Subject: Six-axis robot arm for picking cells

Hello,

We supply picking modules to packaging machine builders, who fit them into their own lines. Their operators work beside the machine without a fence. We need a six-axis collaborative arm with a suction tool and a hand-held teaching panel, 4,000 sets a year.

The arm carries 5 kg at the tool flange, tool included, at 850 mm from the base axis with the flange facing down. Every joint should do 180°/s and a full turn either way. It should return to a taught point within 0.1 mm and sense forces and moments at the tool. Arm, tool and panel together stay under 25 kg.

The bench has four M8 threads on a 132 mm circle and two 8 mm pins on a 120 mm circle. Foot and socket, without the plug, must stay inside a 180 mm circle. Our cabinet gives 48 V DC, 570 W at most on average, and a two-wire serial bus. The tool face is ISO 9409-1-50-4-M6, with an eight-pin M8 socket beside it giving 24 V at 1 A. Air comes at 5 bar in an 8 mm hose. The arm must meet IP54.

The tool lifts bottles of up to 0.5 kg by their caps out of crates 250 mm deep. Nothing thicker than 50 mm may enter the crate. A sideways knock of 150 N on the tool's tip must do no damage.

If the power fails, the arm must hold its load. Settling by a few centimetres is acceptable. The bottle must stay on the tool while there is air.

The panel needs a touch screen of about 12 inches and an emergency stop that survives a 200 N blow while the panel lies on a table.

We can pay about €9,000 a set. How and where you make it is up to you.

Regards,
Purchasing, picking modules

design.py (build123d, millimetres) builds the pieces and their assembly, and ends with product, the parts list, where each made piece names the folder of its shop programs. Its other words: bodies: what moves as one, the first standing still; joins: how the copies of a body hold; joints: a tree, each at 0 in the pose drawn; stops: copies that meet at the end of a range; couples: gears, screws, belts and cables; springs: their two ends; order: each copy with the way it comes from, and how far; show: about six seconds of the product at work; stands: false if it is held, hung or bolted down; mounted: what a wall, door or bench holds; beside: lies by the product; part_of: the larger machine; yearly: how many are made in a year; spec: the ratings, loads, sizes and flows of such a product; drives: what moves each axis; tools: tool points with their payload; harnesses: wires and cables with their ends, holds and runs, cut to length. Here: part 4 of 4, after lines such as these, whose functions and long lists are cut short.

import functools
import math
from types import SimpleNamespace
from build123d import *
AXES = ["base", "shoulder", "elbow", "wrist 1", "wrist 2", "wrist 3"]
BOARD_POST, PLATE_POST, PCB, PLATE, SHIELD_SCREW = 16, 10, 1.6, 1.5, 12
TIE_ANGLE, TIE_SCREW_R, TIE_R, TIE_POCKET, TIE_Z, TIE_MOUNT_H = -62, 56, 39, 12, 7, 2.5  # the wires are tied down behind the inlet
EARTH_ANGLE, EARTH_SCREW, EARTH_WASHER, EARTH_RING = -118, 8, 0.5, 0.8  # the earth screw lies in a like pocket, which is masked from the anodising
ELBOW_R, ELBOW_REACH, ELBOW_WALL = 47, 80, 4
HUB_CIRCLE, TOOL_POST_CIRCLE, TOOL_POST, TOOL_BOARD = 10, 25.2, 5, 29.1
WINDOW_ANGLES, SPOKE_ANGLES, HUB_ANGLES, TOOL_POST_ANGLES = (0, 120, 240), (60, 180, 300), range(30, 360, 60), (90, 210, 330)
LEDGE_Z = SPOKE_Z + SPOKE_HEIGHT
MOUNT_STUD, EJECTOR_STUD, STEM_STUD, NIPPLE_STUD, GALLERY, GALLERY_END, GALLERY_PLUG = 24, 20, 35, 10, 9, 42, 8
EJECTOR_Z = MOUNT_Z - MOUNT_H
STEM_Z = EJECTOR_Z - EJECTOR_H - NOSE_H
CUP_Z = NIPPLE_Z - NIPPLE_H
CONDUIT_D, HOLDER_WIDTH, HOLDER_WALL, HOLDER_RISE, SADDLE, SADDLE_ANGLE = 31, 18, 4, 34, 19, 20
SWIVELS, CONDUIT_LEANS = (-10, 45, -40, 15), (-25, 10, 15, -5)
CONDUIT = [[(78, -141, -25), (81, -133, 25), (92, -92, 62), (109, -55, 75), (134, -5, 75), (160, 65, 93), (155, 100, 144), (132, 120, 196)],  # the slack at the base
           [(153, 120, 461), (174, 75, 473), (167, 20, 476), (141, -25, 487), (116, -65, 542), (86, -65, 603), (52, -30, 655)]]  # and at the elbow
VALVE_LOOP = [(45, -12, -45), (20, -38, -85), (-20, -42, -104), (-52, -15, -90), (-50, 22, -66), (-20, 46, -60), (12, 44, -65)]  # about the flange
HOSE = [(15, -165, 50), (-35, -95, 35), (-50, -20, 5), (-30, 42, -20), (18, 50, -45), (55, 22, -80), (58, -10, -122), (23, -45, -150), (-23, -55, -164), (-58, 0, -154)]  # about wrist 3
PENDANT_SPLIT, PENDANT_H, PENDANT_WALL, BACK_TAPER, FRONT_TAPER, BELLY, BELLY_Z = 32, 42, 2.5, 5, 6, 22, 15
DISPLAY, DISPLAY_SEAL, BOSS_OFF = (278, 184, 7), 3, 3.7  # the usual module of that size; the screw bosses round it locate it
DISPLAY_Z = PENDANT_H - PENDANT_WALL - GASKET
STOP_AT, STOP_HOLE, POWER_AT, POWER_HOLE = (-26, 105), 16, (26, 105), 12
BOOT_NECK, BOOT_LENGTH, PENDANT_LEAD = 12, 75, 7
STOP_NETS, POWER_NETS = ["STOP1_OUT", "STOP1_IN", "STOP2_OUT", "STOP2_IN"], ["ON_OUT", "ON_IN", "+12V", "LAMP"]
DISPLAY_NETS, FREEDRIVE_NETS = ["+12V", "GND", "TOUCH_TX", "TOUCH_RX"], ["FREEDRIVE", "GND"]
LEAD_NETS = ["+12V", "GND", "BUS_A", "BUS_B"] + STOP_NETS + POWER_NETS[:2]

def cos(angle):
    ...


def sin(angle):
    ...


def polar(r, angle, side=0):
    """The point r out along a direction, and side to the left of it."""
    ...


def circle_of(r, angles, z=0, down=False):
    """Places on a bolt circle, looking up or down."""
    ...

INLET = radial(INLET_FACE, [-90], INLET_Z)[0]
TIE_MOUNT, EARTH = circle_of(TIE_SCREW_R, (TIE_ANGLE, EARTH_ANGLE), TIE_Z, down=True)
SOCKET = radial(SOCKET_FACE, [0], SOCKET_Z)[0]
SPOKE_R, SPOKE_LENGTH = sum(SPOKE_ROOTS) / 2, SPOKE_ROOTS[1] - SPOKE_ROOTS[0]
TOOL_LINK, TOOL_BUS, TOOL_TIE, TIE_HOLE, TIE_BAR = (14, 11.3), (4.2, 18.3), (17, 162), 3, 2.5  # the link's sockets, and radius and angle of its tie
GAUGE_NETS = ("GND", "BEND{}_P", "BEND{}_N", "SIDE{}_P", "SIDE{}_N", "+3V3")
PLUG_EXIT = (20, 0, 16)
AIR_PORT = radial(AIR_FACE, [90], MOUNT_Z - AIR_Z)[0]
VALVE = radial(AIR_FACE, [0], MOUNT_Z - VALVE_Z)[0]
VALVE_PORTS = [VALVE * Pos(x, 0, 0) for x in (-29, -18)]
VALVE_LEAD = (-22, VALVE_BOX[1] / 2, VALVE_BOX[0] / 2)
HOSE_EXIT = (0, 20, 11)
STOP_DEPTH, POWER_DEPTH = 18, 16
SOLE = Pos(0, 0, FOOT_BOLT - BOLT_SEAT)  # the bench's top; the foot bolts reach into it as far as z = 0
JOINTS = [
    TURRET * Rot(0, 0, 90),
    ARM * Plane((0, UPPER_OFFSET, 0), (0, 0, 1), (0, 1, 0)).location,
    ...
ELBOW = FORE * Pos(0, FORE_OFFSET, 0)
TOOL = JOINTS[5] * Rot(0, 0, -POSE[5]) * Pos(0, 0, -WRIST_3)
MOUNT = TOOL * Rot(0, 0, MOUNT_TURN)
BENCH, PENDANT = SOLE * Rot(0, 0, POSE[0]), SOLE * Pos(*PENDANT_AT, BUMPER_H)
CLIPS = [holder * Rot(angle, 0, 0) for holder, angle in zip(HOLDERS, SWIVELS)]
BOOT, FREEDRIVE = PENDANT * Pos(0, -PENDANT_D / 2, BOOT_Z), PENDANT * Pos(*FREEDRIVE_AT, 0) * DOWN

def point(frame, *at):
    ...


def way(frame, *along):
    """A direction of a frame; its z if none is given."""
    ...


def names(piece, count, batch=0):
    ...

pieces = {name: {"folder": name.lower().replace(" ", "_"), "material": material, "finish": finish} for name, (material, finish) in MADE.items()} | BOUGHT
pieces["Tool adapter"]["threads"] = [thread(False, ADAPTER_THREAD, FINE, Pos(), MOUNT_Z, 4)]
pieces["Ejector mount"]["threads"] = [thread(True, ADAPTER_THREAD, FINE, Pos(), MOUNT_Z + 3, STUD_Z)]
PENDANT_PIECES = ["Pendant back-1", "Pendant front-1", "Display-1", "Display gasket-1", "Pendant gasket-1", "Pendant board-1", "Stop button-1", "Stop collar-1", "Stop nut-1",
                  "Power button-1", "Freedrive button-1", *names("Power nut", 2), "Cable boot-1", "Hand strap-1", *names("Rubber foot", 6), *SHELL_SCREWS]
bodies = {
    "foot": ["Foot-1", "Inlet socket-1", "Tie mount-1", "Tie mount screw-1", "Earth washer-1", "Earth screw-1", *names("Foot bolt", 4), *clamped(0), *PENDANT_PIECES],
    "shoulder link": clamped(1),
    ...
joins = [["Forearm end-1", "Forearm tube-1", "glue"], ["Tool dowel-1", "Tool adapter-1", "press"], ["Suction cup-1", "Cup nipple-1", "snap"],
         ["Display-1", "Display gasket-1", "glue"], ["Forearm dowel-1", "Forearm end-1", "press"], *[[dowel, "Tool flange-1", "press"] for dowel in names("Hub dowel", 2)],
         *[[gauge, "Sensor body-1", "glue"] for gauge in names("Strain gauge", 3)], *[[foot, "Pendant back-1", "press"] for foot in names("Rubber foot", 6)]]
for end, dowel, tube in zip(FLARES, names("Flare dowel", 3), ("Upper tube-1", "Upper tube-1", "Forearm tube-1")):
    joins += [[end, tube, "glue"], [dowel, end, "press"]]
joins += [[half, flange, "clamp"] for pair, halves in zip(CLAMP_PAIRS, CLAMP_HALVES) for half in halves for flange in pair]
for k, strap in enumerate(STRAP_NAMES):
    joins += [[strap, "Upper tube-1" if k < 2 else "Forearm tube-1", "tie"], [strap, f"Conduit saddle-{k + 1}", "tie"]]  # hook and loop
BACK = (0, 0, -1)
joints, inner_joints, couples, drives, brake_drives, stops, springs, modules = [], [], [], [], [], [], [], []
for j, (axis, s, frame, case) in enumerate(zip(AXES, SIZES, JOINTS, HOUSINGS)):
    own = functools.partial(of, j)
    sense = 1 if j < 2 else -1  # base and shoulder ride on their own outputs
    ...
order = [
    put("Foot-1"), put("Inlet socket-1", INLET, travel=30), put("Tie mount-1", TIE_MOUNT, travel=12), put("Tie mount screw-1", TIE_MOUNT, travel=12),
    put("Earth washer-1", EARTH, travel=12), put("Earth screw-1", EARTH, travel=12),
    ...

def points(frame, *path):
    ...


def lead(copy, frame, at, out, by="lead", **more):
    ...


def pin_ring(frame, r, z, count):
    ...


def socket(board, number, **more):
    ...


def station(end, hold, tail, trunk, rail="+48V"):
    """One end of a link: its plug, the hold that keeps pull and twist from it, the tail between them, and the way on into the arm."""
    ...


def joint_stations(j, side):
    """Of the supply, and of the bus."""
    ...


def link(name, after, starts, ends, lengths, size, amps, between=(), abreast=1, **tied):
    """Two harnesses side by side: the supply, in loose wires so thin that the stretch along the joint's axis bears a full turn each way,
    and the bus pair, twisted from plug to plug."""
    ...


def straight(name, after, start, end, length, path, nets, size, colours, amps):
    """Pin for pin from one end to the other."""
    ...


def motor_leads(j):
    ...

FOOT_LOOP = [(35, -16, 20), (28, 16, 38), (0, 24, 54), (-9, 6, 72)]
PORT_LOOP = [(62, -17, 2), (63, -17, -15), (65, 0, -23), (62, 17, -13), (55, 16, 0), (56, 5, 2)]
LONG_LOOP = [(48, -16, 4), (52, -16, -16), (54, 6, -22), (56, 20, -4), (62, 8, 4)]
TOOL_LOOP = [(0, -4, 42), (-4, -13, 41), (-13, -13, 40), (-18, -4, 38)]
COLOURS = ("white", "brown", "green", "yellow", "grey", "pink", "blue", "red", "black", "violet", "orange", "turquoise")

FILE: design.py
TOOL_NETS = ("AI2", "AI3", "DI1", "DI0", "+24V", "DO1", "DO0", "GND")
INLET_PINS = SOLE * INLET * Pos(0, 0, -10)  # three leads on each pole and on the earth contact stand round the two of the bus
inlet = [station(lead("Inlet socket-1", INLET_PINS, (0, 0, 0), BACK, pins=pin_ring(INLET_PINS, r, 0, count)),
                 {"tie": "Tie mount-1", "at": point(SOLE, *polar(TIE_R + off, TIE_ANGLE), TIE_Z + high), "along": way(SOLE, *polar(1, TIE_ANGLE + 90), 0),
                  "after": "Tie mount screw-1"}, [length], points(SOLE, *FOOT_LOOP)) for r, count, off, high, length in ((3, 9, 0, 2.1, 40), (0.6, 2, -2.8, 0.6, 44))]
tool = [station(socket("Tool board-1", number, out=way(TOOL, -1, 0, 0), after="Tool board screw-1"),
                {"tie": "Tool board-1", "at": point(TOOL, *polar(TOOL_TIE[0] + off, TOOL_TIE[1]), LEDGE_Z + TOOL_POST + PCB + 1.2), "along": way(TOOL, *polar(1, TOOL_TIE[1] + 90), 0),
                 "after": "Tool board screw-1"}, [length], points(TOOL, *TOOL_LOOP[::-1])) for number, off, length in ((1, -0.9, 27), (6, 1, 27))]
foot_link, foot_bus = link("Foot", "@base joint", inlet, joint_stations(0, "shaft"), (310, 310), "AWG22", 12, abreast=3)
foot_link["ends"]["b"]["fitted_in_place"] = True  # its crimped contacts pass the inlet's hole, and then go into their housing
foot_link["ends"]["earth"] = lead("Earth washer-1", SOLE * EARTH, (0, 0, EARTH_WASHER), (-1, 0, 0), "ring M4", row=way(EARTH), after="Earth washer-1")
foot_link["runs"].append(["a", 48, *points(SOLE, (-2, -44, 11), (-10, -32, 8)), "earth"])
foot_link["wires"].append(["EARTH", "a.9", "earth.1", "AWG18 green-yellow PTFE flex"])
AT_STOP, AT_POWER = (PENDANT * Pos(*at, PENDANT_H - depth) for at, depth in ((STOP_AT, STOP_DEPTH), (POWER_AT, POWER_DEPTH)))
LEAD_CORES = [(net, str(k), colour, *((0.5, 0.8) if k < 3 else (0.14, 0.05))) for k, (net, colour) in enumerate(zip(LEAD_NETS, COLOURS), 1)]  # with mm2 and amps
harnesses = [
    foot_link, foot_bus,
    *link("Shoulder", "@shoulder joint", joint_stations(0, "port"), joint_stations(1, "shaft"), (305, 305), "AWG22", 10, points(JOINTS[0], *PORT_LOOP), 3),
    *link("Upper arm", "@elbow joint", joint_stations(1, "port"), joint_stations(2, "port"), (370, 370), "AWG22", 7, abreast=3, cover="ties"),
    *link("Forearm", "@wrist 1 joint", joint_stations(2, "shaft"), joint_stations(3, "port"), (545, 545), "AWG22", 4, points(ELBOW, (0, 18, 20), (0, 0, ELBOW_REACH))),
    *link("Wrist 1", "@wrist 2 joint", joint_stations(4, "port"), joint_stations(3, "shaft"), (240, 240), "AWG25", 3, points(JOINTS[4], *LONG_LOOP)),
    *link("Wrist 2", "@wrist 3 joint", joint_stations(5, "port"), joint_stations(4, "shaft"), (144, 144), "AWG25", 2),
    *link("Tool", "@tool flange", joint_stations(5, "shaft"), tool, (153, 150), "AWG25", 0.6),
    *map(motor_leads, range(6)),
    *[straight(f"Gauge {k}", "Tool board-1", lead(f"Strain gauge-{k}", TOOL * spoke, (-2, 0, 0.3), (0, 0, 1), pins=pin_ring(TOOL * spoke * Pos(-2, 0, 0), 0.8, 0.3, 6)),
               socket("Tool board-1", 2 + k, out=way(TOOL)), 21, points(TOOL * spoke, (1.5, 0, TOOL_POST + 7)),
               [net.format(k) for net in GAUGE_NETS], "AWG32 PTFE", ("black", *COLOURS[:4], "red"), 0.01)
      for k, spoke in enumerate(circle_of(SPOKE_R, SPOKE_ANGLES, LEDGE_Z), 1)],
    # the socket is screwed in with its bare contacts, which then go into their housing
    straight("Tool socket", "Tool board-1", lead("Tool socket-1", TOOL * SOCKET, (0, 0, -3.5), BACK, pins=pin_ring(TOOL * SOCKET, 1.6, -3.5, 8)),
             socket("Tool board-1", 2, fitted_in_place=True), 21, [], TOOL_NETS, "AWG28 PTFE", COLOURS, 1),
    {"name": "Air valve", "after": "Tool plug-1",
     "ends": {"plug": lead("Tool socket-1", TOOL * SOCKET, PLUG_EXIT, (1, 0, 0), "M8 8", drawn="Tool plug-1"), "valve": lead("Air valve-1", MOUNT * VALVE, VALVE_LEAD, (0, 1, 0))},
     "runs": [["plug", 335, *points(TOOL, *VALVE_LOOP), "valve"]],
     "cables": [{"kind": "3x0.14 grey cable", "d": 3.5, "from": "plug", "to": "valve",
                 "cores": [["+24V", "5", "1", "brown", 0.1], ["DO0", "7", "2", "blue", 0.1], ["DO1", "6", "3", "black", 0.1]]}]},
    straight("Stop button", "Stop nut-1", lead("Stop button-1", AT_STOP, (0, 0, 0), BACK, "solder", pins=pin_ring(AT_STOP, 3, 0, 4)), socket("Pendant board-1", 3),
             90, points(PENDANT, (-27, 90, 9), (-40, 66, 12)), STOP_NETS, "AWG26", ("red", "red", "yellow", "yellow"), 0.05),
    straight("Power button", "Stop nut-1", lead("Power button-1", AT_POWER, (0, 0, 0), BACK, "solder", pins=pin_ring(AT_POWER, 3, 0, 4)), socket("Pendant board-1", 4),
             90, points(PENDANT, (27, 90, 9), (40, 66, 12)), POWER_NETS, "AWG26", ("white", "white", "red", "black"), 0.05),
    straight("Freedrive button", "Power nut-2", lead("Freedrive button-1", FREEDRIVE, (0, 0, -POWER_DEPTH), BACK, "solder", pins=pin_ring(FREEDRIVE, 3, -POWER_DEPTH, 2)),
             socket("Pendant board-1", 5), 65, points(PENDANT, (-74, 42, 26), (-74, 18, 18)), FREEDRIVE_NETS, "AWG26", ("white", "black"), 0.01),
    straight("Display", "Display-1", lead("Display-1", PENDANT, (100, -40, DISPLAY_Z - DISPLAY[2]), BACK, row=[1, 0, 0]), socket("Pendant board-1", 2),
             105, points(PENDANT, (102, -15, 14), (88, 16, 14)), DISPLAY_NETS, "AWG26", ("red", "black", *COLOURS), 0.7),
    {"name": "Pendant lead", "after": "Cable boot-1",  # 4.5 m to the box, cut short
     "ends": {"board": socket("Pendant board-1", 1), "video": lead("Display-1", PENDANT, (45, -50, DISPLAY_Z - DISPLAY[2]), BACK, "U.FL", exit=[-1, 0, 0]),
              "jacket": {"by": "strip", "at": point(BOOT, 0, 25, 0), "along": [0, 1, 0]},
              "box": {"by": "open", "at": point(BOOT, 0, -BOOT_LENGTH - 60, -14), "out": [0, 0.95, 0.3]}},
     "holds": {name: {"by": "Cable boot-1", "at": point(BOOT, 0, y, 0), "along": [0, 1, 0]} for name, y in (("neck", 0), ("tail", 3 - BOOT_LENGTH))},
     "runs": [["board", 68, "jacket", 25, "neck", BOOT_LENGTH - 3, "tail", 65, "box"], ["jacket", 110, *points(PENDANT, (-14, -50, 16), (0, -30, 22), (22, -45, 26)), "video"]],
     "wires": [[net, f"board.{pin}", f"jacket.{pin}", f"{mm2} mm2 {colour}", amps] for net, pin, colour, mm2, amps in LEAD_CORES],
     "cables": [{"kind": "screened black hybrid cable", "d": PENDANT_LEAD, "from": "jacket", "to": "box",
                 "cores": [[net, pin, pin, f"{colour} {mm2} mm2", amps] for net, pin, colour, mm2, amps in LEAD_CORES] + [["VIDEO", "11", "11", "black 0.08 mm2", 0.02]]},
                {"kind": "50 ohm coax", "d": 1.4, "from": "jacket", "to": "video", "cores": [["VIDEO", "11", "1", "black", 0.02]]}]},
    {"name": "Air line", "after": "Forearm strap-2",
     "ends": {"bench": {"by": "open", "at": point(BENCH, *CONDUIT[0][0]), "out": [0, 0, 1]}, "ejector": lead("Air fitting-1", MOUNT * AIR_PORT, HOSE_EXIT, (0, 1, 0), "fitting")},
     "holds": {f"clip {k}": {"by": f"Conduit clip-{k}", "at": point(place, HOLDER_RISE, 0, 0), "along": way(place, sin(lean), 0, cos(lean))}
               for k, (place, lean) in enumerate(zip(CLIPS, CONDUIT_LEANS), 1)},
     "runs": [{"via": ["bench", 490, *points(BENCH, *CONDUIT[0][1:]), "clip 1", 187, "clip 2", 470, *points(BENCH, *CONDUIT[1]), "clip 3", 214, "clip 4"], "cover": "conduit 23"},
              ["clip 4", 620, *points(Pos(JOINTS[5].position), *HOSE), "ejector"]],
     "cables": [{"kind": "grey PU hose", "d": 8, "from": "bench", "to": "ejector"}]},
]

product = {
    "name": "Six-axis collaborative robot arm with suction tool",
    "yearly": 4000,
    "pieces": pieces, "bodies": bodies, "joins": joins, "joints": joints + inner_joints, "couples": couples, "stops": stops, "springs": springs,
    "drives": drives + brake_drives,
    "tools": [{"on": "Tool flange-1", "at": point(TOOL), "payload_kg": 5}],
    "harnesses": harnesses,
    "order": order,
    "show": [
        {"move": {"base": 15, "shoulder": -12, "elbow": 8, "wrist 1": 4, "wrist 3": 40}, "seconds": 1},
        {"move": {"shoulder": -17, "elbow": -12, "wrist 1": 29}, "seconds": 0.8},
        {"move": {"shoulder": 0, "elbow": 0, "wrist 1": 0, "wrist 2": 25}, "seconds": 0.8},
        {"move": {"base": -90, "wrist 2": 0, "wrist 3": -320}, "seconds": 2},
        {"move": {"shoulder": -17, "elbow": -12, "wrist 1": 29}, "seconds": 0.8},
        {"move": dict.fromkeys(AXES, 0), "seconds": 2}],
    "stands": False, "part_of": "picking cell with its bench", "mounted": ["Foot-1", *names("Foot bolt", 4)], "beside": PENDANT_PIECES,  # on the bench's top
    "spec": {"grams": 21800, "volts": 48, "watts": 570, "ip": 54, "mates": [["Foot-1", "PCD 132"], ["Tool flange-1", "PCD 50"]],
             "flows": [  # to the valve, from the valve to the ejector, and from the cup to the ejector
                 {"of": "air", "bar": 5, "in": point(MOUNT * AIR_PORT, 0, HOSE_EXIT[1] - 2, HOSE_EXIT[2]), "out": point(MOUNT * VALVE_PORTS[0], 0, 0, -3), "bore": 3},
                 {"of": "air", "bar": 5, "in": point(MOUNT * VALVE_PORTS[1], 0, 0, -3), "out": point(TOOL, 0, 0, EJECTOR_Z), "bore": 3},
                 {"of": "air", "bar": 0.85, "in": point(TOOL, 0, 0, CUP_Z), "out": point(TOOL, 0, 0, STEM_Z + STEM_STUD), "bore": 4}],
             "loads": [
                 {"on": "Cup nipple-1", "newtons": 150, "way": way(TOOL, 1, 0, 0), "at": point(TOOL, 0, 0, CUP_Z)},
                 {"on": "Stop button-1", "newtons": 200, "way": [0, 0, -1], "at": point(PENDANT, *STOP_AT, PENDANT_H + 20)}]},
}
